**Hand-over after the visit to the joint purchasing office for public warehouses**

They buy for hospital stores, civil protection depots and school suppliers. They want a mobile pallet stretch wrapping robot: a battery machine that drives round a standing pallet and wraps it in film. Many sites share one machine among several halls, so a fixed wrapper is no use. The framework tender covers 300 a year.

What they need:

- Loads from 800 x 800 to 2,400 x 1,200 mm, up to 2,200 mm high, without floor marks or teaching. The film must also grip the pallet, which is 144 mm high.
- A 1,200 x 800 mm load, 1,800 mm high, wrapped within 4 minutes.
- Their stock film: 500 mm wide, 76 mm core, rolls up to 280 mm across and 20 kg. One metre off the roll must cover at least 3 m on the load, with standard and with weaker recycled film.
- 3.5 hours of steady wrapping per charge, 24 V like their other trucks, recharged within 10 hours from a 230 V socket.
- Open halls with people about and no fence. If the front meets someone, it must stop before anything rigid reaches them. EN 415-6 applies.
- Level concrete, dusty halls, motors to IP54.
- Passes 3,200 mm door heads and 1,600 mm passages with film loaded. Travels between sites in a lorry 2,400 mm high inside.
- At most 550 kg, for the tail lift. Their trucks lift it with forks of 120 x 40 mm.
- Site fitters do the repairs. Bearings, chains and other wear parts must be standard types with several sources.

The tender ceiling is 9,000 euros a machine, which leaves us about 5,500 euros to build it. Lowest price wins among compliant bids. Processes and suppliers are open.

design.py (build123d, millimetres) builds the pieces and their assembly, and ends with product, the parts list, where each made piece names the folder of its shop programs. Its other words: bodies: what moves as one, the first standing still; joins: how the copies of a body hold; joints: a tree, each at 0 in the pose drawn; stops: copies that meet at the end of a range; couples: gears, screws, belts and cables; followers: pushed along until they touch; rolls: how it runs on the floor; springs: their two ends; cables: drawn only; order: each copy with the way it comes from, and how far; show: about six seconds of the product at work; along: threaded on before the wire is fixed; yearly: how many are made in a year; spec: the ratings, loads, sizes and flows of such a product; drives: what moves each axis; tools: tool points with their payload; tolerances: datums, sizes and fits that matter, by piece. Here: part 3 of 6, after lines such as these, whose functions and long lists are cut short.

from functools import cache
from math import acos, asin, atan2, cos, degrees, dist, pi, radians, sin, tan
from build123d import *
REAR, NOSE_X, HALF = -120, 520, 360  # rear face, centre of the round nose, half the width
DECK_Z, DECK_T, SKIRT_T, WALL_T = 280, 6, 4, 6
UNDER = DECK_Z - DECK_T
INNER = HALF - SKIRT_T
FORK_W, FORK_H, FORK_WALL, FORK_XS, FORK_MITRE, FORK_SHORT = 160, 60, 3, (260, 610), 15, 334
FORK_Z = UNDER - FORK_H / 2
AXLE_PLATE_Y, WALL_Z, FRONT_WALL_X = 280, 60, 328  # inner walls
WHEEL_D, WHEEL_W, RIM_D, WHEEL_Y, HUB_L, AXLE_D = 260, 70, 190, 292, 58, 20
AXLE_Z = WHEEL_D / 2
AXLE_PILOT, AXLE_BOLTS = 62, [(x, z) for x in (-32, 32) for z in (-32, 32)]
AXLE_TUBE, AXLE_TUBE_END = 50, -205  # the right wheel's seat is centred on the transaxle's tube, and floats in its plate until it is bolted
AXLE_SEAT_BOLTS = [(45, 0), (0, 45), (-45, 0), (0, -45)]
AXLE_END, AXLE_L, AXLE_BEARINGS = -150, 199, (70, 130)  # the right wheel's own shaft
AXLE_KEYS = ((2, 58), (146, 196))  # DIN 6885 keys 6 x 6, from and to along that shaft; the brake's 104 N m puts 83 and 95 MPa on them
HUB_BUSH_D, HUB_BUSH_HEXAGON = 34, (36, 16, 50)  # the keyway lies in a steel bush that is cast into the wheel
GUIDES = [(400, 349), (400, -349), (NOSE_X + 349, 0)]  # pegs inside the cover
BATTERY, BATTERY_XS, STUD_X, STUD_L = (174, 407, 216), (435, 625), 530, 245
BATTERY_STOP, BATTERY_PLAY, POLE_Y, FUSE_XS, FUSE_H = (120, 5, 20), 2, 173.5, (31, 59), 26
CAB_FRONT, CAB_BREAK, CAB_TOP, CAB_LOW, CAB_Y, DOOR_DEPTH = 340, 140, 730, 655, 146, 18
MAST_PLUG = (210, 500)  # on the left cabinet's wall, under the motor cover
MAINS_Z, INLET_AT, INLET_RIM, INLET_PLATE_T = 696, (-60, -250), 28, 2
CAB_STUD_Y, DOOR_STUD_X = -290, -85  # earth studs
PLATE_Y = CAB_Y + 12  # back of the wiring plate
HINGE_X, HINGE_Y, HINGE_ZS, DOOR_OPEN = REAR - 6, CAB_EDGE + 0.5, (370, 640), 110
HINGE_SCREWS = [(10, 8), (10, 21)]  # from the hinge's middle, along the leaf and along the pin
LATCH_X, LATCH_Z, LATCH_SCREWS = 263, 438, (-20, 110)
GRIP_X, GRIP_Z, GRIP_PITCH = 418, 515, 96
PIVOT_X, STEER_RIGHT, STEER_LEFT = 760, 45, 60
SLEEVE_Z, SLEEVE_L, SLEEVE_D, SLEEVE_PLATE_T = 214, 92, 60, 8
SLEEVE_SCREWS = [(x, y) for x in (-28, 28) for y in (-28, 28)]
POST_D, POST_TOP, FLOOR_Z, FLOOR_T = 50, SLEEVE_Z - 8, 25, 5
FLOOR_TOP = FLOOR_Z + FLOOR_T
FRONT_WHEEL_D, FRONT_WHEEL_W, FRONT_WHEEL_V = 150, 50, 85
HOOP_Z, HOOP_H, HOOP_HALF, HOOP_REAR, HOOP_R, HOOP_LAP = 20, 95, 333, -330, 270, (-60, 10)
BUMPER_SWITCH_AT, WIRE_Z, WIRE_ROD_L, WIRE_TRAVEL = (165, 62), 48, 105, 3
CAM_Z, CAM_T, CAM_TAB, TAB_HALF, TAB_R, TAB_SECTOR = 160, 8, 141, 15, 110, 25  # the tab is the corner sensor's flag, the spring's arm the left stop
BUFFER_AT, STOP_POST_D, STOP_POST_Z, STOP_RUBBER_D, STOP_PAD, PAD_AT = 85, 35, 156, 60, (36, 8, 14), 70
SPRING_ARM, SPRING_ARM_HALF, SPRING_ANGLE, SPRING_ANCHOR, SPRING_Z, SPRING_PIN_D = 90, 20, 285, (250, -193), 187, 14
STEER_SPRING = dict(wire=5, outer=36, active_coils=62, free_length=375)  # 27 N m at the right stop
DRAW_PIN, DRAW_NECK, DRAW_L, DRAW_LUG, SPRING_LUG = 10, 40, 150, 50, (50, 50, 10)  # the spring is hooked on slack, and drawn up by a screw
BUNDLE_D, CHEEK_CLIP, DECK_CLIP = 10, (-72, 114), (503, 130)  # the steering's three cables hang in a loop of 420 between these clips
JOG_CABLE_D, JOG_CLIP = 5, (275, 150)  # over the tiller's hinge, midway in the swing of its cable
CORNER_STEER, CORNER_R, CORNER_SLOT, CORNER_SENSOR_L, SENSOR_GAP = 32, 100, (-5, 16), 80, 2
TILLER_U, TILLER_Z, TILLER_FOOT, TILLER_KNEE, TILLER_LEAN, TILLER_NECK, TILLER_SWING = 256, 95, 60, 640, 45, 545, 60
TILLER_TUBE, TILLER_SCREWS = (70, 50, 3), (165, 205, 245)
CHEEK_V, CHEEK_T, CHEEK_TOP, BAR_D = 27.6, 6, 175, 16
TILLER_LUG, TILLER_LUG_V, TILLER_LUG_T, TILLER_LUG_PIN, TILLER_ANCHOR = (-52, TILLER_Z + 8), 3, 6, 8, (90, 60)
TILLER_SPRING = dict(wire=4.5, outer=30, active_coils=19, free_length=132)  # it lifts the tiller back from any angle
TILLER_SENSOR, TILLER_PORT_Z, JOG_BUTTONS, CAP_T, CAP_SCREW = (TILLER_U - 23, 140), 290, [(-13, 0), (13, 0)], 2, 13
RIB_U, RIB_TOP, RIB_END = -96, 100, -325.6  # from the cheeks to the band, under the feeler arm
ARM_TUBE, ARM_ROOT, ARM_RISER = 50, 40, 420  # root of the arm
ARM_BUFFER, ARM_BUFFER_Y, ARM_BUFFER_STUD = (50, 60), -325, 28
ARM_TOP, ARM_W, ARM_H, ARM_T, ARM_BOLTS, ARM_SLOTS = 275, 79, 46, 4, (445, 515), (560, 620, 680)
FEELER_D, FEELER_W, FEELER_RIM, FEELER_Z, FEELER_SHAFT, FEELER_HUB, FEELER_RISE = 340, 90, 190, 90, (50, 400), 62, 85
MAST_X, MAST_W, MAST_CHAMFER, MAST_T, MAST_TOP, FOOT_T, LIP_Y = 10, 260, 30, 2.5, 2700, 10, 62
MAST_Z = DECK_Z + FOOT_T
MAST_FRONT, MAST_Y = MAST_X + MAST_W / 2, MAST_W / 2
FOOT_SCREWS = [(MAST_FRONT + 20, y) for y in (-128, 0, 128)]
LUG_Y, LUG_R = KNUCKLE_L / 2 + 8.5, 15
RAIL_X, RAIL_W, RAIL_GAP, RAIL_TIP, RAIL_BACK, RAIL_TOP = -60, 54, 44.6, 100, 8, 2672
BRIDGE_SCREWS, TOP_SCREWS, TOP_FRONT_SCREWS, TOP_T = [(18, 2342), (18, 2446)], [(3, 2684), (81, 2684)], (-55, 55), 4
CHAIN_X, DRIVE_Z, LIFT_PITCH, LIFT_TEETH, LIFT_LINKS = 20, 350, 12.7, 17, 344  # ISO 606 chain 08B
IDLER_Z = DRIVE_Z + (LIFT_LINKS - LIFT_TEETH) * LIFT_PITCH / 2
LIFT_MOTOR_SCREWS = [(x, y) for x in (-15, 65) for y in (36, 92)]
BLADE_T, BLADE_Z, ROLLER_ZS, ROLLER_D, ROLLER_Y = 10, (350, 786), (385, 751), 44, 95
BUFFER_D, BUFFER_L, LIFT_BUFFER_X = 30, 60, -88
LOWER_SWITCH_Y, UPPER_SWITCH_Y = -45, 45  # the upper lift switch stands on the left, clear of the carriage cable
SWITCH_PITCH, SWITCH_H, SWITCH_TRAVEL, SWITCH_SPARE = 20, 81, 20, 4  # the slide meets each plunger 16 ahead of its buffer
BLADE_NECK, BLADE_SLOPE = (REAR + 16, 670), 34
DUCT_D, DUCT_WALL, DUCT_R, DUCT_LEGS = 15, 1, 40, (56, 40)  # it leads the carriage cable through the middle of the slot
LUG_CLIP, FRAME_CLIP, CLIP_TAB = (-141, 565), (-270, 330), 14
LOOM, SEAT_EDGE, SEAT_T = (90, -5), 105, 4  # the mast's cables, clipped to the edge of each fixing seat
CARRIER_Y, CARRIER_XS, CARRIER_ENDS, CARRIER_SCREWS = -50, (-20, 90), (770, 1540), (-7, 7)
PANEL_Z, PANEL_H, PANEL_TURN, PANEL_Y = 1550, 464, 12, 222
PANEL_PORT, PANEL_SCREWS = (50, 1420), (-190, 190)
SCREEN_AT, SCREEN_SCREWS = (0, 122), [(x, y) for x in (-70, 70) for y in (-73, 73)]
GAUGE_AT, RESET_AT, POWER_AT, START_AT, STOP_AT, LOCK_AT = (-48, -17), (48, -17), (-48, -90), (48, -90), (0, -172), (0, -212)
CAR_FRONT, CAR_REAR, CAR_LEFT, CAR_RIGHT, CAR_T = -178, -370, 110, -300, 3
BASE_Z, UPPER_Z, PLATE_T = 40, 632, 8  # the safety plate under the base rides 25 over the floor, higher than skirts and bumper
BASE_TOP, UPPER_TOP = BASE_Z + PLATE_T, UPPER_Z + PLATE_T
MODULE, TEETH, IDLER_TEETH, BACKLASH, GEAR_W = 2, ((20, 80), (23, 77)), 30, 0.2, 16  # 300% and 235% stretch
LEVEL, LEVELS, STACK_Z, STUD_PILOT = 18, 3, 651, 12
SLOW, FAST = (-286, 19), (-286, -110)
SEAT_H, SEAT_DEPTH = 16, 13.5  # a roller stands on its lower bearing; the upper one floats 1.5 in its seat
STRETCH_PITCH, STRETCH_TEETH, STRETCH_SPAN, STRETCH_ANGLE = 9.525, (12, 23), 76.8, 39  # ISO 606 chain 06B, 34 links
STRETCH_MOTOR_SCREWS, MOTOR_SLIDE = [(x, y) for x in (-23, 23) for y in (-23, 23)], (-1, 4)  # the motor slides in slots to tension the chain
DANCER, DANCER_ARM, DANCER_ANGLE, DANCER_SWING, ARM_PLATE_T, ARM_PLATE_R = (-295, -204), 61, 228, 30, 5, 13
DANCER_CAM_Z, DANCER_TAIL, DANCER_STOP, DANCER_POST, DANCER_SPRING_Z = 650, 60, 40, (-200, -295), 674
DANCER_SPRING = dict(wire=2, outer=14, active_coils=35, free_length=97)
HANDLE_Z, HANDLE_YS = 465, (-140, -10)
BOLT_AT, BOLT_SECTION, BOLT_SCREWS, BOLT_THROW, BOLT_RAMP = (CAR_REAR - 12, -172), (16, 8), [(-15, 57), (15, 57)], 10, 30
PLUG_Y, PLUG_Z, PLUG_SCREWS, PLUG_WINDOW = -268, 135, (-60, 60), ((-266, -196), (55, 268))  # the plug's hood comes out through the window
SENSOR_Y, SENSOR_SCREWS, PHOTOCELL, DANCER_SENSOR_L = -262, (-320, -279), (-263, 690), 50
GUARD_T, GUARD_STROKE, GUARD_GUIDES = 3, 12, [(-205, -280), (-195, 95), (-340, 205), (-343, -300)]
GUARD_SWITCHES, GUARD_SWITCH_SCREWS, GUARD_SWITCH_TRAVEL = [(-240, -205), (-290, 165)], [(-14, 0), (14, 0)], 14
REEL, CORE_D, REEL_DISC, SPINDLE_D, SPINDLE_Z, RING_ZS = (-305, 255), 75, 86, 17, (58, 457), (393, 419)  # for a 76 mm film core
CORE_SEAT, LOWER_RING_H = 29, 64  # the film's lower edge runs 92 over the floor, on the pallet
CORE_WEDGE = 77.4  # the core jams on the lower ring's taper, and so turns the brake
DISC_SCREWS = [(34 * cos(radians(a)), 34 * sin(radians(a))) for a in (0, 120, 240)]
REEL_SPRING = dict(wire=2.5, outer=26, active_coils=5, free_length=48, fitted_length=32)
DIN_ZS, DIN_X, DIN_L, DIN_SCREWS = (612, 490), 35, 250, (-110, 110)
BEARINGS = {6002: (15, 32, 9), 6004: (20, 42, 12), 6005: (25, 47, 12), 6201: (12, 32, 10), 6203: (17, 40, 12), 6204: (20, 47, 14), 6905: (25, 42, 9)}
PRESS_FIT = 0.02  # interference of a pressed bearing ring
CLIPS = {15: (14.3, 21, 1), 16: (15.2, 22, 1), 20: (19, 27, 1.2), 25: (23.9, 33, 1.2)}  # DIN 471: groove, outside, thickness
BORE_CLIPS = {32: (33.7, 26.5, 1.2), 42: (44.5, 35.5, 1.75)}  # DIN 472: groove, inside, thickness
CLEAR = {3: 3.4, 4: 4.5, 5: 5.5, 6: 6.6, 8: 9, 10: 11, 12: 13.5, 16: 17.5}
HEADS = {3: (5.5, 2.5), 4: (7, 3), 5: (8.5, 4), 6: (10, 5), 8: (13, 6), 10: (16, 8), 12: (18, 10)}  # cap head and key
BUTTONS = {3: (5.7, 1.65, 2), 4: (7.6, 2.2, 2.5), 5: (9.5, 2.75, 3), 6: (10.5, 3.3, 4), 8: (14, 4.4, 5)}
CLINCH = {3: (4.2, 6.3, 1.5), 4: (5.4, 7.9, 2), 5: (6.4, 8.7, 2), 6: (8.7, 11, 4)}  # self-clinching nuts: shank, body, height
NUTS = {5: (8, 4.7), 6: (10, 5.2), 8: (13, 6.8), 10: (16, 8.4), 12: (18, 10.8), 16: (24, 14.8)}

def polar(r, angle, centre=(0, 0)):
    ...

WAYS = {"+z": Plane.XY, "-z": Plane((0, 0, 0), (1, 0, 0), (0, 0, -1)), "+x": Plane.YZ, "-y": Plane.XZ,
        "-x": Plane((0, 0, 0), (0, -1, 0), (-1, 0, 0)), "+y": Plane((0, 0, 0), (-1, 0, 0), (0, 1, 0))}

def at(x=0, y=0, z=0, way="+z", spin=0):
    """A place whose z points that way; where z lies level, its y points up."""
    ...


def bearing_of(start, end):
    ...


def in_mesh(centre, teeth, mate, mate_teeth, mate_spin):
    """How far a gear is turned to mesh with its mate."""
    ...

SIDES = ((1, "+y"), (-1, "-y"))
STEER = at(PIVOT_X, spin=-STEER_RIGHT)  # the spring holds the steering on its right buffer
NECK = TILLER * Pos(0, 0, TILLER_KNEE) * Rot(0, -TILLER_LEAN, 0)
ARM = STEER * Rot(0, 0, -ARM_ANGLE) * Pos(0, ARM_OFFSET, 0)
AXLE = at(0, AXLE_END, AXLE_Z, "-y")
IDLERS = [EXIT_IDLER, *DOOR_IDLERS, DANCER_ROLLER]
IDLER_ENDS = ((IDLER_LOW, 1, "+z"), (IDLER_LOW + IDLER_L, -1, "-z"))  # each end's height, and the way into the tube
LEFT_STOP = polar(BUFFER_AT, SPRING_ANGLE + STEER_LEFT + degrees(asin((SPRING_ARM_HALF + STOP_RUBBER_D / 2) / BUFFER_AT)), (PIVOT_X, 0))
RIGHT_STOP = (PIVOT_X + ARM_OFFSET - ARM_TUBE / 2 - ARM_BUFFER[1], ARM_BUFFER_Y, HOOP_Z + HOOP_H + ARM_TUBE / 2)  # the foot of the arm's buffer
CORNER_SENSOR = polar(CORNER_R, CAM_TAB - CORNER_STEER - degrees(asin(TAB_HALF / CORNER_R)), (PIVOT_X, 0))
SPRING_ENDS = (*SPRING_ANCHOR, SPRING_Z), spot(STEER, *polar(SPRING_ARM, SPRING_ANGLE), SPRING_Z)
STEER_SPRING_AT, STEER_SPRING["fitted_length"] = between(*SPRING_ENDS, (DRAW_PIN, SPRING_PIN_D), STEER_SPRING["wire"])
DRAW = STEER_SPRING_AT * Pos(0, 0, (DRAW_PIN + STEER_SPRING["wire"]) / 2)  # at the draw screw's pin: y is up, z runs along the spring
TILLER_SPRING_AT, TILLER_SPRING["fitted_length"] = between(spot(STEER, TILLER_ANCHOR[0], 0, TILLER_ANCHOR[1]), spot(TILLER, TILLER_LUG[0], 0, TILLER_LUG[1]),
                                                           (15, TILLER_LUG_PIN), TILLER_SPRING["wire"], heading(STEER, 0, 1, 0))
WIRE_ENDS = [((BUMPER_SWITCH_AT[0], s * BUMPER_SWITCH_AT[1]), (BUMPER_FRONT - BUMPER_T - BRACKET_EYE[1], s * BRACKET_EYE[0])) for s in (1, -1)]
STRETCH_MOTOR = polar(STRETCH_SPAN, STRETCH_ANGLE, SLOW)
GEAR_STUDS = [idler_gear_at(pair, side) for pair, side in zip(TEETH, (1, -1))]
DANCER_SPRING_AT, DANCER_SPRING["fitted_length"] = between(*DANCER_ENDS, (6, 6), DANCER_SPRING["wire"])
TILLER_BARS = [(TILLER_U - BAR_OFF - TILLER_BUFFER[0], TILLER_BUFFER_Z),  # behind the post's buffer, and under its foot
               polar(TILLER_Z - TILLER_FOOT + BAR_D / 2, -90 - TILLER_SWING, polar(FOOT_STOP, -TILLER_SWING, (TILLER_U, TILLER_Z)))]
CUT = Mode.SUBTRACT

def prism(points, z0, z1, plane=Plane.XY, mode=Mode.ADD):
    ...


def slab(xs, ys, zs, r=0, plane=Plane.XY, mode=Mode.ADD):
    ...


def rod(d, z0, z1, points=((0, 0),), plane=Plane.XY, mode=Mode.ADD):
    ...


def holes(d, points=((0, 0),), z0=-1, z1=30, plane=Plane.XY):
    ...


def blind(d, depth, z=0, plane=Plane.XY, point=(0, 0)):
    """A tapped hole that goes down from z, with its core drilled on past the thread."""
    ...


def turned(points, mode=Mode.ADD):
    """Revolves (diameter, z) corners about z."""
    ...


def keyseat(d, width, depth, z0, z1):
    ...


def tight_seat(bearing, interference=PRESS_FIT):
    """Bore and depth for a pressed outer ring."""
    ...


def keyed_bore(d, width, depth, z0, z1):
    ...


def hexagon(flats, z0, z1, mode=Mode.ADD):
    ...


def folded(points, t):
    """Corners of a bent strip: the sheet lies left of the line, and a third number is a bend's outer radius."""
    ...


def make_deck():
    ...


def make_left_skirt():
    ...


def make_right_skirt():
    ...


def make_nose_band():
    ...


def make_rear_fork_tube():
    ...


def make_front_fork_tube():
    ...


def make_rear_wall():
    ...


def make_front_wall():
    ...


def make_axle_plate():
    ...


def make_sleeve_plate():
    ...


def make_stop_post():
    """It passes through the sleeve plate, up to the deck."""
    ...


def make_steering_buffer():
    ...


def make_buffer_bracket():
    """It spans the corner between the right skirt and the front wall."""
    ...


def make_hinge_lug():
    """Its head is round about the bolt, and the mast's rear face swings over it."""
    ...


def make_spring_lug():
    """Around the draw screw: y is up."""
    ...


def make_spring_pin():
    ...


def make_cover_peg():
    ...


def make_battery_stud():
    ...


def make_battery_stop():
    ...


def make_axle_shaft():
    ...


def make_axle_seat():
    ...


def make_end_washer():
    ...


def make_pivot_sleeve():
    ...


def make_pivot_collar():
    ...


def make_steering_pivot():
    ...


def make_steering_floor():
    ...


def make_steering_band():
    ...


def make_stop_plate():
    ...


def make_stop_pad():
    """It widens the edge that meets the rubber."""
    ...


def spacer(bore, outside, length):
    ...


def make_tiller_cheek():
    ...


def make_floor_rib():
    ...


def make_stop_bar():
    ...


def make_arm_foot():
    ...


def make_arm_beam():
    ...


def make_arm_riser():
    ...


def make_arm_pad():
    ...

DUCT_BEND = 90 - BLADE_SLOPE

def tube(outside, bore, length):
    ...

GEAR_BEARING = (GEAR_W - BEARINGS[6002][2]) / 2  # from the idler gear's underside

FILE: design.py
def make_lower_reel_ring():
    d, w = tight_seat(6005, 4 * PRESS_FIT)  # the brake disc keeps the ring in
    with BuildPart() as part:
        turned([(d + 1, 0), (REEL_DISC - 1, 0), (REEL_DISC, 0.5), (REEL_DISC, CORE_SEAT), (CORE_WEDGE, CORE_SEAT), (CORE_D, CORE_SEAT + 19),
                (CORE_D, LOWER_RING_H - 6), (CORE_D - 8, LOWER_RING_H), (18, LOWER_RING_H), (18, 34), (41, 34), (41, w), (d, w), (d, 0.5)])
        for x, y in DISC_SCREWS:
            blind(4, 14, 0, WAYS["-z"], (x, -y))
    return part.part


def make_upper_reel_ring():
    with BuildPart() as part:
        turned([(18, 0), (CORE_D - 6, 0), (CORE_D, 3), (CORE_D, 12), (CORE_D - 26, 25.7), (18, 25.7), (SPINDLE_D + 0.3, 25.3), (SPINDLE_D + 0.3, 0.4)])
    return part.part


def make_adjusting_ring():
    with BuildPart() as part:
        add(spacer(SPINDLE_D + 0.05, 32, 12))
        holes(6, [(0, 6)], 0, 20, Plane.YZ)
    return part.part


def coil(wire, outer, fitted_length, **_):
    return tube(outer, outer - 2 * wire, fitted_length)


def hooked_coil(wire, outer, fitted_length, **_):
    mean = outer - wire
    with BuildPart() as part:
        rod(outer, 0.7 * mean, fitted_length - 0.7 * mean)
        holes(outer - 2 * wire, z0=0, z1=fitted_length)
        with Locations(*[at(z=z, way="-y") for z in (mean / 2, fitted_length - mean / 2)]):
            Torus(mean / 2, wire / 2 - 0.02)
        rod(2 * outer, 0, fitted_length, mode=Mode.INTERSECT)
    return part.part


def make_steering_spring():
    return hooked_coil(**STEER_SPRING)


def make_tiller_spring():
    return hooked_coil(**TILLER_SPRING)


def make_dancer_spring():
    return hooked_coil(**DANCER_SPRING)


def make_reel_spring():
    return coil(**REEL_SPRING)


# ---- Standard parts
@cache
def cap_screw(d, length):
    head, key = HEADS[d]
    with BuildPart() as part:
        turned([(0, -length), (d, -length), (d, 0), (head, 0), (head, 0.9 * d), (head - 0.2 * d, d), (0, d)])
        hexagon(key, 0.45 * d, d, CUT)
    return part.part


@cache
def button_screw(d, length):
    head, h, key = BUTTONS[d]
    with BuildPart() as part:
        turned([(0, -length), (d, -length), (d, 0), (head, 0), (head, 0.15 * h), (0.8 * head, 0.68 * h), (0.5 * head, h), (0, h)])
        hexagon(key, 0.35 * h, h, CUT)
    return part.part


@cache
def sunk_screw(d, length):
    with BuildPart() as part:
        turned([(0, -length), (d, -length), (d, -0.62 * d), (2.24 * d, 0), (0, 0)])
        hexagon(BUTTONS[d][2], -0.4 * d, 0, CUT)
    return part.part


@cache
def hex_bolt(d, length):
    with BuildPart() as part:
        rod(d, -length, 0)
        hexagon(NUTS[d][0], 0, 0.64 * d)
    return part.part


@cache
def set_screw(d, length):
    with BuildPart() as part:
        rod(d, -length, 0)
        hexagon(d / 2, -d / 2, 0, CUT)
    return part.part


@cache
def sheet_screw(d, length, head, h):
    with BuildPart() as part:
        turned([(0, -length), (d, -length), (d, 0), (head, 0), (head, 0.55 * h), (0.62 * head, h), (0, h)])
        for angle in (0, 90):
            slab((-0.25 * head, 0.25 * head), (-0.5, 0.5), (0.35 * h, h), plane=Plane(at(spin=angle)), mode=CUT)
    return part.part


@cache
def nut(d, flats=0, height=0):
    flats, height = (flats, height) if flats else NUTS[d]
    with BuildPart() as part:
        hexagon(flats, 0, height)
        holes(d)
    return part.part


def weld_nut():
    with BuildPart() as part:
        slab((-9.5, 9.5), (-9.5, 9.5), (0, 9.5), 1)
        holes(12)
    return part.part


def clinch_stud(d, length):
    return revolved((0, 0), (d, 0), (d, length - 0.6), (d - 1.2, length), (0, length))


def clinch_nut(d):
    shank, body, h = CLINCH[d]
    return revolved((d, -0.9), (shank, -0.9), (shank, 0), (body, 0), (body, h), (d, h))


@cache
def lock_nut(d):
    flats, height = NUTS[d]
    with BuildPart() as part:
        add(nut(d))
        turned([(d, height), (flats - 1.1, height), (0.8 * flats, height + 0.3 * d), (d, height + 0.3 * d)])
    return part.part


@cache
def ring(bore, outside, t):
    return tube(outside, bore, t)


@cache
def circlip(d):
    root, outside, t = CLIPS[d]
    with BuildPart() as part:
        add(ring(root, outside, t))
        slab((0, outside), (-1, 1), (0, t), mode=CUT)
    return part.part


@cache
def bore_circlip(d):
    root, inside, t = BORE_CLIPS[d]
    with BuildPart() as part:
        add(ring(inside, root, t))
        slab((0, root), (-3, 3), (0, t), mode=CUT)
    return part.part


@cache
def inner_ring(number):
    d, outside, w = BEARINGS[number]
    land = d + 0.32 * (outside - d)
    return revolved((d, 0), (land, 0), (land, w / 3), (land - 2, w / 3), (land - 2, 2 * w / 3), (land, 2 * w / 3), (land, w), (d, w))


@cache
def outer_ring(number):
    """With its balls and shields."""
    d, outside, w = BEARINGS[number]
    bore, land, a, b = d + 0.32 * (outside - d) + 0.1, outside - 0.25 * (outside - d), w / 3 + 0.04, 2 * w / 3 - 0.04
    return revolved((land, 0), (outside, 0), (outside, w), (land, w), (land, w - 0.3), (bore, w - 0.3), (bore, b), (bore - 2, b), (bore - 2, a),
                    (bore, a), (bore, 0.3), (land, 0.3))


@cache
def key(width, length):
    """DIN 6885 A, lying along z from 0, its floor at x = 0."""
    with BuildPart() as part:
        slab((-width / 2, width / 2), (0, length), (0, width), width / 2, Plane.YZ)
    return part.part


@cache
def grooved_pin(d, length):
    with BuildPart() as part:
        rod(d, 0, length)
    return part.part


@cache
def revolved(*points):
    with BuildPart() as part:
        turned(list(points))
    return part.part


def grommet(t, d=40):
    return revolved((d - 8, -2), (d, -2), (d + 2.5, -0.5), (d + 2.5, 0), (d, 0), (d, t), (d + 6, t), (d + 6, t + 2), (d - 8, t + 2))


def buffer():
    return revolved((9, 0), (BUFFER_D, 0), (BUFFER_D, BUFFER_L), (15, BUFFER_L), (15, 12), (9, 12))


def arm_buffer():
    d, l = ARM_BUFFER
    return revolved((0, -ARM_BUFFER_STUD), (10, -ARM_BUFFER_STUD), (10, 0), (d, 0), (d, l, 4), (0, l))


def sprocket(pitch, teeth, width, bore, hub, length, key_size):
    """ISO 606 teeth about z = 0, the hub toward +z."""
    r = pitch / 2 / sin(pi / teeth)
    with BuildPart() as part:
        rod(2 * r + 0.5 * pitch, -width / 2, width / 2)
        holes(0.68 * pitch, [polar(r, 360 * i / teeth) for i in range(teeth)], -width, width)
        rod(hub, -width / 2, length - width / 2)
        if key_size:
            keyed_bore(bore, key_size, 0.46 * key_size, -width, length)
        else:  # a seat for a 6002 bearing, with its circlip groove
            holes(27, z0=-width, z1=length)
            holes(bore, z0=-4.5, z1=length)
            rod(hub, -7, -width / 2)
            holes(bore, z0=-4.5, z1=0)
            holes(27, z0=-7, z1=0)
            holes(BORE_CLIPS[32][0], z0=4.5, z1=5.8)
    return part.part


HUB_SCREW = (12, 9.5)  # the motor sprocket's set screw: the hub's radius, and the height over the teeth


def motor_sprocket():
    with BuildPart() as part:
        add(sprocket(STRETCH_PITCH, STRETCH_TEETH[0], 5.3, 12, 2 * HUB_SCREW[0], 16, 4))
        holes(5, [(0, HUB_SCREW[1])], -HUB_SCREW[0], 0, Plane.XZ)
    return part.part


def chain(pitch, teeth, span, width, inside):
    """A closed roller chain round sprockets at the origin and at x = span; its links are drawn as one band."""
    radii = [pitch / 2 / sin(pi / n) for n in teeth]
    lean = degrees(asin((radii[1] - radii[0]) / span))

    def loop(out, half, mode):
        a, b = radii[0] + out, radii[1] + out
        with BuildSketch(Plane.XY.offset(-half)) as sketch:
            with BuildLine():
                first = ThreePointArc(polar(a, 90 + lean), (-a, 0), polar(a, -90 - lean))
                second = ThreePointArc(polar(b, -90 - lean, (span, 0)), (span + b, 0), polar(b, 90 + lean, (span, 0)))
                Line(first @ 1, second @ 0)
                Line(second @ 1, first @ 0)
            make_face()
        extrude(sketch.sketch, 2 * half, dir=(0, 0, 1), mode=mode)

    with BuildPart() as part:
        loop(5.9 * pitch / 12.7, width / 2, Mode.ADD)
        loop(0.25 * pitch, inside / 2, CUT)
        loop(-5.9 * pitch / 12.7, width / 2, CUT)
    return part.part


# ---- Bought units
def wheel_hub():
    rim = HUB_L + 13
    with BuildPart() as part:
        turned([(HUB_BUSH_D, 8), (56, 8), (56, 38), (RIM_D - 20, 38), (RIM_D - 14, 3), (RIM_D, 3), (RIM_D, rim, 2), (RIM_D - 16, rim, 2),
                (RIM_D - 26, 46),
                (62, 46), (56, rim - 4, 3), (38, rim - 4), (38, HUB_L), (HUB_BUSH_D, HUB_L)])
        for a in range(54, 414, 72):
            prism([(22, -11), (RIM_D / 2 - 8, -17), (RIM_D / 2 - 8, 17), (22, 11)], 44, rim - 6, Plane(at(spin=a)))
            slab((26, RIM_D / 2 - 8), (-2.5, 2.5), (44, rim - 14), plane=Plane(at(spin=a + 36)))
        hexagon(*HUB_BUSH_HEXAGON, CUT)
    return part.part


def wheel_bush():
    with BuildPart() as part:
        turned([(0, 0), (28, 0), (HUB_BUSH_D, 3), (HUB_BUSH_D, HUB_L), (0, HUB_L)])
        hexagon(*HUB_BUSH_HEXAGON)
        keyed_bore(AXLE_D, 6, 2.8, 0, HUB_L)
    return part.part


def wheel_tyre():
    return revolved((RIM_D, 3), (WHEEL_D, 3, 14), (WHEEL_D, 3 + WHEEL_W, 14), (RIM_D + 8, 3 + WHEEL_W), (RIM_D, WHEEL_W))


def transaxle():
    """About the axle: z points left."""
    motor = [(-88, 20)]
    with BuildPart() as part:
        turned([(0, -120), (42.1, -120), (42.1, -130.1), (34.2, -130.1), (34.2, AXLE_TUBE_END), (AXLE_TUBE - 2, AXLE_TUBE_END),
                (AXLE_TUBE - 0.05, AXLE_TUBE_END + 1), (AXLE_TUBE - 0.05, 30), (160, 45, 10), (160, 150, 10), (60, 165), (60, AXLE_PLATE_Y - 14), (112, AXLE_PLATE_Y - 14),
                (112, AXLE_PLATE_Y), (AXLE_PILOT, AXLE_PLATE_Y), (AXLE_PILOT, AXLE_PLATE_Y + 8), (25.1, AXLE_PLATE_Y + 8), (25.1, 230), (0, 230)])
        rod(116, 40, 125, motor)
        rod(108, -145, 40, motor)
        rod(88, -190, -145, motor)  # spring-applied brake
        slab((-94, -82), (20, 105), (-180, -172), 3)  # its release lever
        slab((-80, -50), (62, 92), (-186, -160), 2)  # the lever's limit switch
        rod(20, -170, -150, [(-70, 60)])
        holes(8, AXLE_BOLTS, AXLE_PLATE_Y - 14, AXLE_PLATE_Y)
    return part.part


def transaxle_shaft():
    end = WHEEL_Y + HUB_L - 1
    with BuildPart() as part:
        turned([(0, 230), (25, 230), (25, WHEEL_Y), (AXLE_D, WHEEL_Y), (AXLE_D, end), (0, end)])
        keyseat(AXLE_D, 6, 3.5, AXLE_KEYS[1][0] - AXLE_END, AXLE_KEYS[1][1] - AXLE_END)
        holes(8, z0=end - 22, z1=end)
    return part.part


def transaxle_sleeve():
    end = AXLE_END - AXLE_TUBE_END + 2
    with BuildPart() as part:
        rod(34.1, -30, end)
        rod(42, -30, -20)
        keyed_bore(AXLE_D, 6, 2.8, -1, end)
    return part.part


def front_wheel():
    d, w = tight_seat(6204)
    l = FRONT_WHEEL_W
    return revolved((d, 0), (62, 0), (66, 18), (112, 18), (116, 0), (126, 0), (126, l), (116, l), (112, l - 18), (66, l - 18), (62, l), (d, l),
                    (d, l - w), (41, l - w), (41, w), (d, w))


def front_tyre():
    return revolved((126, 0), (FRONT_WHEEL_D, 0, 6), (FRONT_WHEEL_D, FRONT_WHEEL_W, 6), (126, FRONT_WHEEL_W))


def feeler_hub():
    h, d = FEELER_HUB / 2, FEELER_RIM
    half = [(38, h), (38, 12), (70, 3), (d - 50, 3), (d - 24, 20), (d - 14, 36), (d, 38)]
    with BuildPart() as part:
        turned([(25.05, h), *half, *[(a, -z) for a, z in half[::-1]], (25.05, -h)])
        for a in range(18, 378, 72):
            prism([(18, 0), (d / 2 - 14, 0), (d / 2 - 14, 16), (18, 14)], -7, 7, Plane(at(spin=a) * at(way="-y")))
    return part.part


def feeler_tyre():
    w = FEELER_W / 2
    with BuildPart() as part:
        turned([(FEELER_RIM, -36), (FEELER_RIM + 40, -w, 20), (FEELER_D, -w, 34), (FEELER_D, w, 34), (FEELER_RIM + 40, w, 20), (FEELER_RIM, 36)])
        turned([(FEELER_RIM + 14, 10 - w, 20), (FEELER_D - 22, 10 - w, 25), (FEELER_D - 22, w - 10, 25), (FEELER_RIM + 14, w - 10, 20)], CUT)
        for z in (-8, 8):
            turned([(FEELER_D - 6, z - 1.5), (FEELER_D + 2, z - 1.5), (FEELER_D + 2, z + 1.5), (FEELER_D - 6, z + 1.5)], CUT)
        with PolarLocations(FEELER_D / 2 - 7, 24), Locations((0, 0, w - 8), (0, 0, 8 - w)):  # shoulder tread
            Box(24, 8, 20, mode=CUT)
    return part.part


def star_knob(stud):
    """On an M12 stud of that length, or with an M12 hole through it."""
    with BuildPart() as part:
        turned([(0, 0), (24, 0), (28, 11), (60, 17), (60, 28, 4), (0, 28)])
        holes(18, [polar(34, a) for a in range(0, 360, 60)], 10, 30)
        if stud:
            rod(12, -stud, 0)
        else:
            holes(12)
    return part.part

def clamp_handle():
    with BuildPart() as part:
        rod(6, -24, 0)
        turned([(0, 0), (12, 0), (15, 8), (15, 20, 3), (0, 20)])
        slab((0, 45), (-4, 4), (12, 19), 3)
    return part.part


def draw_screw():
    """About its pin, which lies along y; the fork opens toward +z."""
    with BuildPart() as part:
        slab((-10, 10), (-10, 10), (-25, 12), 2)
        rod(18, -DRAW_NECK, -25)
        rod(10, -DRAW_NECK - DRAW_L, -DRAW_NECK)
        slab((-10, 10), (-5, 5), (-20, 12), mode=CUT)
        holes(DRAW_PIN + 0.1, z0=-10, z1=10, plane=Plane.XZ)
    return part.part


def plunger_case():
    with BuildPart() as part:
        slab((-18, 18), (-16, 16), (0, SWITCH_H - 30), 3)
        slab((-12, 12), (-12, 12), (0, SWITCH_H - 14), 3)
        holes(5, [(s * SWITCH_PITCH / 2, 0) for s in (1, -1)], 0, 14)
        holes(9.1, z0=30, z1=SWITCH_H)
        holes(12.1, z0=30, z1=34 + SWITCH_TRAVEL)
    return part.part


def plunger():
    """Drawn pressed home."""
    return revolved((0, 30), (12, 30), (12, 34), (9, 34), (9, SWITCH_H, 2), (0, SWITCH_H))


def wire_switch():
    """The wire pulls along x."""
    axis = [(0, WIRE_Z - FLOOR_TOP)]
    with BuildPart() as part:
        slab((-30, 30), (-16, 16), (0, 36), 3)
        holes(5, [(s * SWITCH_PITCH / 2, 0) for s in (1, -1)], 0, 12)
        holes(6.1, axis, -10, 30, Plane.YZ)
        holes(10.1, axis, 18 - WIRE_TRAVEL, 22 + WIRE_TRAVEL, Plane.YZ)
    return part.part


def wire_rod():
    """Drawn at its set point; the sleeve on its end is the wire's tensioner."""
    return revolved((0, -5), (6, -5), (6, 18), (10, 18), (10, 22), (6, 22), (6, 55), (12, 55), (12, 95), (5, 95), (5, WIRE_ROD_L), (0, WIRE_ROD_L))


def guard_switch():
    """Its plunger comes out of the face that it stands on."""
    with BuildPart() as part:
        slab((-20, 20), (-13, 13), (0, 36), 3)
        holes(5, GUARD_SWITCH_SCREWS, 0, 14)
        holes(8.1, z0=0, z1=16 + GUARD_SWITCH_TRAVEL)
        holes(12.1, z0=12, z1=16 + GUARD_SWITCH_TRAVEL)
    return part.part


def guard_plunger():
    tip = 0.5 - PLATE_T - GUARD_STROKE
    return revolved((0, tip), (8, tip, 2), (8, 12), (12, 12), (12, 16), (0, 16))


def jog_button():
    return revolved((0, -28), (14, -28), (14, -12), (16, -12), (16, 0), (20, 0), (20, 2), (14, 2), (14, 4, 1.5), (0, 4))


def barrel_sensor(d, length):
    """z = 0 at its sensing face."""
    return revolved((0, 0), (d - 2, 0), (d, 1), (d, length - 8), (d - 4, length - 8), (d - 4, length), (0, length))


def lift_gearmotor():
    y = 64
    with BuildPart() as part:
        slab((-30, 80), (MAST_Z, 442), (-106, -22), 6, Plane.XZ)
        rod(104, 80, 92, [(y - 4, 400)], Plane.YZ)
        rod(90, 92, 270, [(y - 4, 400)], Plane.YZ)
        rod(84, 270, 310, [(y - 4, 400)], Plane.YZ)  # spring-applied brake
        rod(60, 310, 328, [(y - 4, 400)], Plane.YZ)  # encoder
        holes(25.1, [(CHAIN_X, DRIVE_Z)], -100, 0, Plane.XZ)
        holes(8, LIFT_MOTOR_SCREWS, MAST_Z, MAST_Z + 20)
    return part.part


def gearmotor_shaft(d, length, inside, width, thread):
    """z = 0 at its shoulder, the key on +x; it ends in a tapped hole."""
    with BuildPart() as part:
        rod(d + 5, -inside, 0)
        rod(d, 0, length)
        slab((-width / 2, width / 2), (1, length - 1), (0, d / 2 + 0.4 * width), width / 2, Plane.YZ)
        holes(thread, z0=length - 2.5 * thread, z1=length)
    return part.part


def stretch_gearmotor():
    with BuildPart() as part:
        turned([(0, -280), (64, -280), (76, -266), (76, 0), (40, 0), (40, 4), (0, 4)])
        holes(17.1, z0=-40, z1=4)
        holes(6, STRETCH_MOTOR_SCREWS, -16, 0)
    return part.part


def carrier_link():
    with BuildPart() as part:
        prism(folded([(-22, 21), (-22, 0), (22, 0), (22, 21)], 3), -12, 26, Plane.XZ)
        holes(CLEAR[5], [(x, 0) for x in CARRIER_SCREWS], 0, 3)
    return part.part


def clip_height(d):
    """From a P-clip's foot to the middle of its cable."""
    return d / 2 + 1.55


def cable_clip(d=12):
    with BuildPart() as part:
        rod(d + 3.2, -6, 6, [(0, clip_height(d))], Plane.XZ)
        slab((0, CLIP_TAB + 6), (-5.9, 5.9), (0, 1.5))
        holes(d + 0.2, [(0, clip_height(d))], -6, 6, Plane.XZ)
        holes(CLEAR[5], [(CLIP_TAB, 0)])
        split(bisect_by=Plane.XY, keep=Keep.TOP)
    return part.part


def loom_clip():
    """Its jaws push onto the edge of a plate that lies on z = 0."""
    edge = SEAT_EDGE - LOOM[0]
    with BuildPart() as part:
        rod(29, -2, SEAT_T + 2)
        slab((12, edge + 12), (-6, 6), (-2, SEAT_T + 2))
        holes(25.6, z0=-2)
        slab((edge, edge + 12), (-6, 6), (0, SEAT_T), mode=CUT)
    return part.part


def lifting_eye():
    with BuildPart() as part:
        turned([(0, -27), (16, -27), (16, 0), (35, 0), (35, 6), (24, 13), (0, 13)])
        with Locations(at(z=34, way="+x")):
            Torus(22, 7)
    return part.part


def beacon():
    return revolved((0, -14), (22, -14), (22, 0), (40, 0), (40, 6), (24, 10), (24, 66), (42, 70), (42, 88), (62, 100), (62, 140), (20, 140),
                    (20, 188), (62, 188), (62, 200, 6), (0, 200))


def panel_device(*front):
    """A device for a 22 mm hole, with these corners ahead of the panel."""
    return revolved((0, -45), (20, -45), (20, -14), (22, -14), (22, 0), *front)


def power_switch():
    with BuildPart() as part:
        add(panel_device((30, 0), (30, 6, 2), (0, 6)))
        slab((-3.5, 3.5), (-13, 13), (6, 22), 3)
    return part.part


def battery_gauge():
    with BuildPart() as part:
        add(panel_device((0, 0)))
        prism([(-28, 0, 3), (-14, -15, 3), (14, -15, 3), (28, 0, 3), (14, 15, 3), (-14, 15, 3)], 0, 6)
    return part.part


def panel_lock():
    with BuildPart() as part:
        add(panel_device((25, 0), (23, 4), (0, 4)))
        slab((-1, 1), (-11, 11), (4, 26))
        slab((-11, 11), (-66, -8), (19, 22), 9)  # the spare key
    return part.part


def touch_screen():
    with BuildPart() as part:
        slab((-104, 104), (-78, 78), (0, 7), 5)
        slab((-95.5, 95.5), (-68.5, 68.5), (-32, 0), 2)
        slab((-78, 78), (-44, 44), (6, 7), mode=CUT)
        holes(3, SCREEN_SCREWS, 0, 5.5)
    return part.part


def screen_glass():
    with BuildPart() as part:
        slab((-78, 78), (-44, 44), (6, 6.8))
    return part.part


def battery():
    l, w, h = BATTERY
    with BuildPart() as part:
        slab((-l / 2, l / 2), (-w / 2, w / 2), (0, h - 7), 6)
        slab((-l / 2 + 8, l / 2 - 8), (-w / 2 + 60, w / 2 - 60), (0, h), 6)
        rod(20, 0, h, [(0, POLE_Y), (0, -POLE_Y)])
        holes(8, [(0, POLE_Y), (0, -POLE_Y)], h - 13, h)
    return part.part


def cable_lug():
    with BuildPart() as part:
        slab((-8, 16), (-8, 8), (0, 2), 4)
        rod(9, 12, 32, [(0, 5)], Plane.YZ)
        holes(8.4)
    return part.part


def fuse_block():
    with BuildPart() as part:
        slab((-10, 74), (-11, 11), (0, 2), 3)
        for x in FUSE_XS:
            slab((x - 11, x + 11), (-10, 10), (2, FUSE_H), 2)
        holes(8.4)
    return part.part


def isolator():
    with BuildPart() as part:
        add(revolved((0, -50), (20, -50), (20, -14), (22, -14), (22, 0), (0, 0)))
        slab((-38, 38), (-38, 38), (0, 16), 8)
    return part.part


def isolator_knob():
    with BuildPart() as part:
        rod(40, 16, 22)
        slab((-7, 7), (-28, 28), (22, 38), 6)
    return part.part


def cover_grip():
    with BuildPart() as part:
        slab((-58, 58), (-21, 21), (0, 13), 5)
        slab((-40, 40), (-15, 13), (2, 13), 5, mode=CUT)
        holes(5, [(s * GRIP_PITCH / 2, 0) for s in (1, -1)], 0, 11)
    return part.part


def hinge_half(s, hand=1):
    """The fixed (1) or the moving (-1) half, about the pin; a step in the knuckles ends the swing."""
    step = 180 - DOOR_OPEN / 2
    with BuildPart() as part:
        rod(11, s * 2, s * 28)
        slab((4, 6), (0, -s * 17), (s * 2.2, s * 28))
        prism([(0, 0), *[polar(5.5, -s * step * k / 4) for k in range(5)]], -2, 2)
        if s > 0:
            rod(5, -20, 2)
        else:
            holes(5.1, z0=-20, z1=2)
        holes(4.5, [(-s * a, s * b) for a, b in HINGE_SCREWS], 3, 7, Plane.YZ)
        if hand < 0:
            mirror(about=Plane.XY, mode=Mode.REPLACE)
    return part.part


def door_latch():
    with BuildPart() as part:
        slab((-19, 19), (-32, 122), (0, 10), 9)
        slab((-11, 11), (24, 112), (10, 14), 5)
        rod(22, -22, 0)
        holes(14.1, z0=-22, z1=10)
        holes(5, [(0, z) for z in LATCH_SCREWS], 0, 8.5)
    return part.part


TONGUE_IN = DOOR_DEPTH + 7.2


def latch_spindle():
    with BuildPart() as part:
        turned([(0, 3 - TONGUE_IN), (14, 3 - TONGUE_IN), (14, 10), (24, 10), (24, 15, 2), (0, 15)])
        slab((-4, 4), (-4, 4), (0.2 - TONGUE_IN, 0))
        holes(5, z0=-TONGUE_IN, z1=12 - TONGUE_IN)
    return part.part


def din_rail():
    with BuildPart() as part:  # EN 60715 top hat, 35 x 7.5
        prism([(-17.5, 6.5), (-13.5, 6.5), (-13.5, 0), (13.5, 0), (13.5, 6.5), (17.5, 6.5), (17.5, 7.5), (12.5, 7.5), (12.5, 1), (-12.5, 1),
               (-12.5, 7.5), (-17.5, 7.5)], -DIN_L / 2, DIN_L / 2, Plane.YZ)
        holes(5, [(x, 0) for x in DIN_SCREWS])
    return part.part


@cache
def rail_unit(width, height, depth):
    with BuildPart() as part:
        slab((-width / 2, width / 2), (-height / 2, height / 2), (4, depth - 18))
        slab((-width / 2, width / 2), (-height / 4, height / 4), (4, depth))
        slab((-width, width), (-16.9, 16.9), (4, 7.5), mode=CUT)
        slab((-width, width), (-17.5, 17.5), (6.5, 7.5), mode=CUT)
    return part.part


@cache
def finned_unit(length, width, height, screws):
    with BuildPart() as part:
        slab((-length / 2, length / 2), (-width / 2, width / 2), (0, 3), 3)
        slab((12 - length / 2, length / 2 - 12), (-width / 2, width / 2), (0, height))
        for i in range(-3, 4):
            slab((i * length / 11 - 2.5, i * length / 11 + 2.5), (-width, width), (height - 10, height), mode=CUT)
        holes(5, screws)
    return part.part


def board_post():
    with BuildPart() as part:
        hexagon(5.5, 0, 10)
        rod(3, -5, 0)
        holes(3, z0=3, z1=10)
    return part.part


def heavy_plug(gland):
    with BuildPart() as part:
        slab((-22, 22), (-68, 68), (0, 22), 4)
        slab((-21, 21), (-52, 52), (22, 62), 8)
        rod(gland, -70, -50, [(0, 42)], Plane.XZ)
        holes(5, [(0, y) for y in PLUG_SCREWS], 0, 12)
    return part.part


def bow_handle():
    half = (HANDLE_YS[1] - HANDLE_YS[0]) / 2
    with BuildPart() as part:
        prism(folded([(half + 7, 0), (half + 7, 38, 18), (-half - 7, 38, 18), (-half - 7, 0)], 14), -8, 8, Plane.XZ)
        holes(6, [(-half, 0), (half, 0)], 0, 14)
    return part.part


def bolt_case():
    """Its flange lies on the door, toward +x."""
    (l, w), face = BOLT_SECTION, CAR_REAR - BOLT_AT[0]
    with BuildPart() as part:
        slab((-face, face), (-9, 9), (34, 80), 2)
        slab((face - 3, face), (-21, 21), (34, 80))
        slab((-l / 2 - 0.1, l / 2 + 0.1), (-w / 2 - 0.1, w / 2 + 0.1), (34, 54 + BOLT_THROW), mode=CUT)
        slab((-l / 2 - 0.1, l / 2 + 0.1), (-6.1, 6.1), (50, 54 + BOLT_THROW), mode=CUT)
        holes(7.1, z0=50, z1=80)
        holes(CLEAR[4], BOLT_SCREWS, 0, face, Plane.YZ)
    return part.part


def bolt_pin():
    """Its ramp rides over the base's edge as the door shuts."""
    (l, w), tip = BOLT_SECTION, 1
    with BuildPart() as part:
        prism([(-l / 2, tip), (1 - l / 2, tip), (l / 2, tip + (l - 1) * tan(radians(BOLT_RAMP))), (l / 2, 50), (-l / 2, 50)], -w / 2, w / 2, Plane.XZ)
        slab((-l / 2, l / 2), (-6, 6), (50, 54))
        turned([(0, 54), (7, 54), (7, 82), (17, 86), (17, 94, 3), (0, 94)])
    return part.part


def gate_switch():
    with BuildPart() as part:
        slab((-12, 12), (-18, 18), (0, 14), 2)
        holes(4, [(0, -11), (0, 11)], 0, 10)
    return part.part


BATTERY_TOP = DECK_Z + BATTERY[2]
PLUS, MINUS = (at(x, POLE_Y, BATTERY_TOP, spin=-90) for x in BATTERY_XS)
BRIDGED = [at(x, -POLE_Y, BATTERY_TOP, spin=spin) for x, spin in zip(BATTERY_XS, (0, 180))]
SLEEVE_TOP = SLEEVE_Z + SLEEVE_L
FRONT_Z = FRONT_WHEEL_D / 2
DRIVE = at(CHAIN_X, 0, DRIVE_Z, "-y")
TENSION = at(CHAIN_X, 0, IDLER_Z, "-y")
WHEELS = [at(0, s * WHEEL_Y, AXLE_Z, way) for s, way in SIDES]
ROLLERS = [at(RAIL_X, s * ROLLER_Y, z, way) for z in ROLLER_ZS for s, way in SIDES]
LIFT_SWITCHES = [at(RAIL_X, LOWER_SWITCH_Y, MAST_Z), at(RAIL_X, UPPER_SWITCH_Y, MAST_TOP - TOP_T, "-z")]
LATCHES = [at(LATCH_X, s * HALF, LATCH_Z, way) for s, way in SIDES]
IDLER_SPIN = in_mesh(GEAR_STUDS[0], IDLER_TEETH, SLOW, TEETH[0][1], 0)
IDLER_GEAR = at(*GEAR_STUDS[0], STACK_Z + LEVEL, spin=IDLER_SPIN)
STRETCH = [at(*SLOW), at(*FAST, spin=in_mesh(FAST, TEETH[0][0], GEAR_STUDS[0], IDLER_TEETH, IDLER_SPIN))]
MOTOR = at(*STRETCH_MOTOR, UPPER_Z, spin=STRETCH_ANGLE)
WIRE_SWITCHES = [STEER * at(*switch, FLOOR_TOP, spin=bearing_of(switch, eye)) for switch, eye in WIRE_ENDS]
CAP = NECK * at(z=TILLER_NECK, way="-z")
DUCT = at(BLADE_NECK[0] - DUCT_D / 2, 0, BLADE_NECK[1] + DUCT_D / 2 * tan(radians(DUCT_BEND / 2)) + DUCT_LEGS[0], "+y", -90)
CABLE_CLIPS = [at(LUG_CLIP[0], -BLADE_T / 2 - 10, LUG_CLIP[1], "-y", 180), at(CAR_FRONT, *FRAME_CLIP, "+x")]
BUNDLE_CLIPS = [STEER * at(CHEEK_CLIP[0], CHEEK_V + CHEEK_T, CHEEK_CLIP[1], "+y", -90), at(*DECK_CLIP, UNDER, "-z")]
JOG_CLIP_AT = STEER * at(JOG_CLIP[0], CHEEK_V + CHEEK_T, JOG_CLIP[1], "+y")
GUARD_Z = BASE_Z - GUARD_STROKE - GUARD_T
MAST_SOCKET = at(MAST_PLUG[0], CAB_Y, MAST_PLUG[1], "-y", -90)
INLET = at(*INLET_AT, MAINS_Z, "-y")
EARTH_STUDS = [at(REAR, CAB_STUD_Y, MAINS_Z, "+x"), at(DOOR_STUD_X, -HALF, MAINS_Z, "+y")]
SEAT_ENDS = ((BASE_TOP, "+z"), (UPPER_Z, "-z"))
PLATE_FACES = ((BASE_Z, "-z"), (UPPER_TOP, "+z"))
SPROCKET_Z = STACK_Z + 2.65
PANEL_DEVICES = (GAUGE_AT, RESET_AT, POWER_AT, START_AT, STOP_AT, LOCK_AT)
SENSOR_FACES = ((SENSOR_Y, "+y"), (SENSOR_Y - 3, "-y"))
WIRING = PLATE_Y + 2

if __name__ == "__main__":
    every = lambda piece, places: [place * piece for place in places]
    idler_ends = [at(x, y, z, way) for x, y in IDLERS for z, _, way in IDLER_ENDS]
    front_bearings = [STEER * at(0, s * (FRONT_WHEEL_V + v), FRONT_Z, way) for s, way in SIDES for v in (0, FRONT_WHEEL_W - BEARINGS[6204][2])]
    pivot_bearings = [at(PIVOT_X, 0, SLEEVE_Z + 3), at(PIVOT_X, 0, SLEEVE_TOP - 3, "-z")]
    stretch_bearings = [at(*c, z, way) * Pos(0, 0, SEAT_H - depth) for c in (SLOW, FAST) for (z, way), depth in zip(SEAT_ENDS, (SEAT_DEPTH, BEARINGS[6203][2]))]
    gear_clips = IDLER_GEAR * Pos(0, 0, GEAR_BEARING + BEARINGS[6002][2] + 0.05)
    gear_washers = [*[roller * at(z=STACK_Z + LEVELS * LEVEL) for roller in STRETCH], at(*GEAR_STUDS[0], UPPER_Z, "-z")]
    lift_buffers = [at(LIFT_BUFFER_X, 0, MAST_Z), at(LIFT_BUFFER_X, 0, MAST_TOP - TOP_T, "-z")]
    top_screws = [at(x, s * MAST_Y, z, way) for s, way in SIDES for x, z in TOP_SCREWS] + [at(MAST_FRONT, y, TOP_SCREWS[0][1], "+x") for y in TOP_FRONT_SCREWS]
    panel_screws = [at(x, MAST_Y + 13, PANEL_Z + z, way) for x, way in ((MAST_FRONT, "+x"), (REAR, "-x")) for z in PANEL_SCREWS]
    tiller_pins = [STEER * at(u, 0, z) for u, z in ((TILLER_U, TILLER_Z), TILLER_ANCHOR)]
    pin_clips = [pin * at(y=s * (CHEEK_V + CHEEK_T + 0.5), way=way) for pin in tiller_pins for s, way in SIDES]
    cap_screws = [CAP * at(s * TILLER_TUBE[0] / 2, 0, CAP_SCREW, way) for s, way in ((1, "+x"), (-1, "-x"))]
    seat_bolts = [at(x, -AXLE_PLATE_Y - WALL_T - 12, AXLE_Z + z, "-y") for x, z in AXLE_SEAT_BOLTS]
    tongues = [latch * at(z=-TONGUE_IN, spin=spin) for latch, spin in zip(LATCHES, (180, 0))]
    assembly = Compound(children=[
        at(z=UNDER) * make_deck(),  # Deck-1
        at(y=HALF, way="-y") * make_left_skirt(),  # Left skirt-1
        at(y=-INNER, way="-y") * make_right_skirt(),  # Right skirt-1
        at(NOSE_X) * make_nose_band(),  # Nose band-1
        at(FORK_XS[0], 0, FORK_Z, "-y") * make_rear_fork_tube(),  # Rear fork tube-1
        at(FORK_XS[1], 0, FORK_Z, "-y") * make_front_fork_tube(),  # Front fork tube-1
        at(REAR, way="+x") * make_rear_wall(),  # Rear wall-1
        at(FRONT_WALL_X, way="+x") * make_front_wall(),  # Front wall-1
        *every(make_axle_plate(), [at(y=y, way="-y") for y in (AXLE_PLATE_Y + WALL_T, -AXLE_PLATE_Y)]),  # Axle plate
        at(z=SLEEVE_Z + 8) * make_sleeve_plate(),  # Sleeve plate-1
        at(*LEFT_STOP, STOP_POST_Z) * make_stop_post(),  # Stop post-1
        at(*LEFT_STOP, STOP_POST_Z) * make_steering_buffer(),  # Steering buffer-1
        at() * make_buffer_bracket(),  # Buffer bracket-1
        at(*RIGHT_STOP, "+x") * arm_buffer(),  # Arm buffer-1
        *every(make_hinge_lug(), [at(y=y, way="-y") for y in (LUG_Y, 8 - LUG_Y)]),  # Hinge lug
        DRAW * at(z=-DRAW_LUG - SPRING_LUG[2]) * make_spring_lug(),  # Spring lug-1
        *every(weld_nut(), [at(x, y, UNDER, "-z") for x, y in FOOT_SCREWS]),  # Weld nut
        at(*SPRING_ENDS[1][:2], CAM_Z) * make_spring_pin(),  # Spring pin-1
        *every(make_cover_peg(), [at(x, y, DECK_Z) for x, y in GUIDES]),  # Cover peg
        at(STUD_X, 0, UNDER) * make_battery_stud(),  # Battery stud-1
        *every(make_battery_stop(), [at(x, 0, DECK_Z, spin=a) * Pos(shift, BATTERY[i] / 2 + BATTERY_PLAY, 0) for x in BATTERY_XS for a, i, shift in ((0, 1, 0), (90, 0, 100), (180, 1, 0), (270, 0, 100))]),  # Battery stop

        at(z=AXLE_Z, way="+y") * transaxle(),  # Transaxle-1
        at(z=AXLE_Z, way="+y") * transaxle_shaft(),  # Transaxle shaft-1
        AXLE * transaxle_sleeve(),  # Transaxle sleeve-1
        *every(hex_bolt(8, 20), [at(x, AXLE_PLATE_Y + WALL_T, AXLE_Z + z, "+y") for x, z in AXLE_BOLTS]),  # Transaxle bolt with thread lock
        AXLE * make_axle_shaft(),  # Axle shaft-1
        AXLE * make_axle_seat(),  # Axle seat-1
        *every(ring(8.4, 16, 1.6), seat_bolts),  # Axle seat washer
        *every(hex_bolt(8, 20), [place * Pos(0, 0, 1.6) for place in seat_bolts]),  # Axle seat bolt with thread lock
        *every(inner_ring(6004), [AXLE * Pos(0, 0, z) for z in AXLE_BEARINGS]),  # Axle bearing inner
        *every(outer_ring(6004), [AXLE * Pos(0, 0, z) for z in AXLE_BEARINGS]),  # Axle bearing outer
        *every(bore_circlip(42), [AXLE * Pos(0, 0, z) for z in (AXLE_BEARINGS[0] - 1.85, AXLE_BEARINGS[1] + 12.1)]),  # Axle circlip
        AXLE * Pos(6.5, 0, AXLE_KEYS[0][0]) * key(6, AXLE_KEYS[0][1] - AXLE_KEYS[0][0]),  # Axle key-1
        *every(key(6, AXLE_KEYS[1][1] - AXLE_KEYS[1][0]), [wheel * Pos(6.5, 0, AXLE_KEYS[1][0] - AXLE_END - WHEEL_Y) for wheel in WHEELS]),  # Wheel key
        *every(wheel_hub(), WHEELS),  # Rear hub
        *every(wheel_bush(), WHEELS),  # Rear hub bush
        *every(wheel_tyre(), WHEELS),  # Rear tyre
        *every(make_end_washer(), [*[wheel * Pos(0, 0, HUB_L) for wheel in WHEELS], DRIVE * Pos(0, 0, 3.6)]),  # End washer
        *every(hex_bolt(8, 20), [*[wheel * Pos(0, 0, HUB_L + 3) for wheel in WHEELS], DRIVE * Pos(0, 0, 6.6)]),  # End screw with thread lock

        at(PIVOT_X, 0, SLEEVE_Z) * make_pivot_sleeve(),  # Pivot sleeve-1
        *every(cap_screw(8, 16), [at(PIVOT_X + x, y, SLEEVE_Z, "-z") for x, y in SLEEVE_SCREWS]),  # Sleeve screw
        *every(inner_ring(6905), pivot_bearings),  # Pivot bearing inner
        *every(outer_ring(6905), pivot_bearings),  # Pivot bearing outer
        *every(make_pivot_collar(), [at(PIVOT_X, 0, SLEEVE_Z - 4), at(PIVOT_X, 0, SLEEVE_TOP + 4, "-z")]),  # Pivot collar
        *every(ring(25, 42, 2), [at(PIVOT_X, 0, z) for z in (POST_TOP, SLEEVE_TOP + 6)]),  # Pivot thrust cage
        *every(ring(25.2, 42, 2), [at(PIVOT_X, 0, z) for z in (POST_TOP + 2, SLEEVE_TOP + 4)]),  # Pivot thrust race
        at(PIVOT_X, 0, SLEEVE_TOP + 8) * ring(25, 42, 1.25),  # Pivot washer-1
        at(PIVOT_X, 0, SLEEVE_TOP + 9.25) * nut(24, 36, 12),  # Pivot nut with thread lock-1
        at(*CORNER_SENSOR, CAM_Z + CAM_T + SENSOR_GAP) * barrel_sensor(12, CORNER_SENSOR_L),  # Corner sensor-1
        *every(nut(12, 18, 6), [at(*CORNER_SENSOR, SLEEVE_Z + 8, "-z"), at(*CORNER_SENSOR, SLEEVE_Z + 8 + SLEEVE_PLATE_T), *[at(DANCER[0], y, DANCER_CAM_Z + 7, way) for y, way in SENSOR_FACES], STEER * at(TILLER_SENSOR[0], CHEEK_V + CHEEK_T, TILLER_SENSOR[1], "+y")]),  # Sensor nut
        STEER_SPRING_AT * make_steering_spring(),  # Steering spring-1
        DRAW * draw_screw(),  # Draw screw-1
        DRAW * at(y=10, way="+y") * hex_bolt(DRAW_PIN, 35),  # Draw bolt-1
        DRAW * at(y=-10, way="-y") * lock_nut(DRAW_PIN),  # Draw bolt nut-1
        *every(nut(10), [DRAW * at(z=-DRAW_LUG), DRAW * at(z=-DRAW_LUG - SPRING_LUG[2], way="-z")]),  # Draw nut
        STEER * make_steering_pivot(),  # Steering pivot-1
        STEER * at(z=FLOOR_Z) * make_steering_floor(),  # Steering floor-1
        STEER * make_steering_band(),  # Steering band-1
        STEER * at(z=CAM_Z) * make_stop_plate(),  # Stop plate-1
        STEER * at(z=CAM_Z + CAM_T, spin=SPRING_ANGLE) * Pos(PAD_AT, SPRING_ARM_HALF - STOP_PAD[1] / 2, 0) * make_stop_pad(),  # Stop pad-1
        *every(make_tiller_cheek(), [STEER * at(y=v, way="-y") for v in (CHEEK_V + CHEEK_T, -CHEEK_V)]),  # Tiller cheek
        STEER * at(RIB_U - CHEEK_T, way="+x") * make_floor_rib(),  # Floor rib-1
        *every(make_stop_bar(), [STEER * at(u, 0, z, "-y") for u, z in TILLER_BARS]),  # Stop bar
        ARM * at(ARM_ROOT + ARM_TUBE / 2, 0, FLOOR_TOP) * make_arm_foot(),  # Arm foot-1
        ARM * at(ARM_ROOT, 0, HOOP_Z + HOOP_H + ARM_TUBE / 2, "+x") * make_arm_beam(),  # Arm beam-1
        ARM * at(ARM_RISER + ARM_TUBE / 2, 0, HOOP_Z + HOOP_H + ARM_TUBE) * make_arm_riser(),  # Arm riser-1
        ARM * at(z=ARM_TOP - ARM_T - 10) * make_arm_pad(),  # Arm pad-1
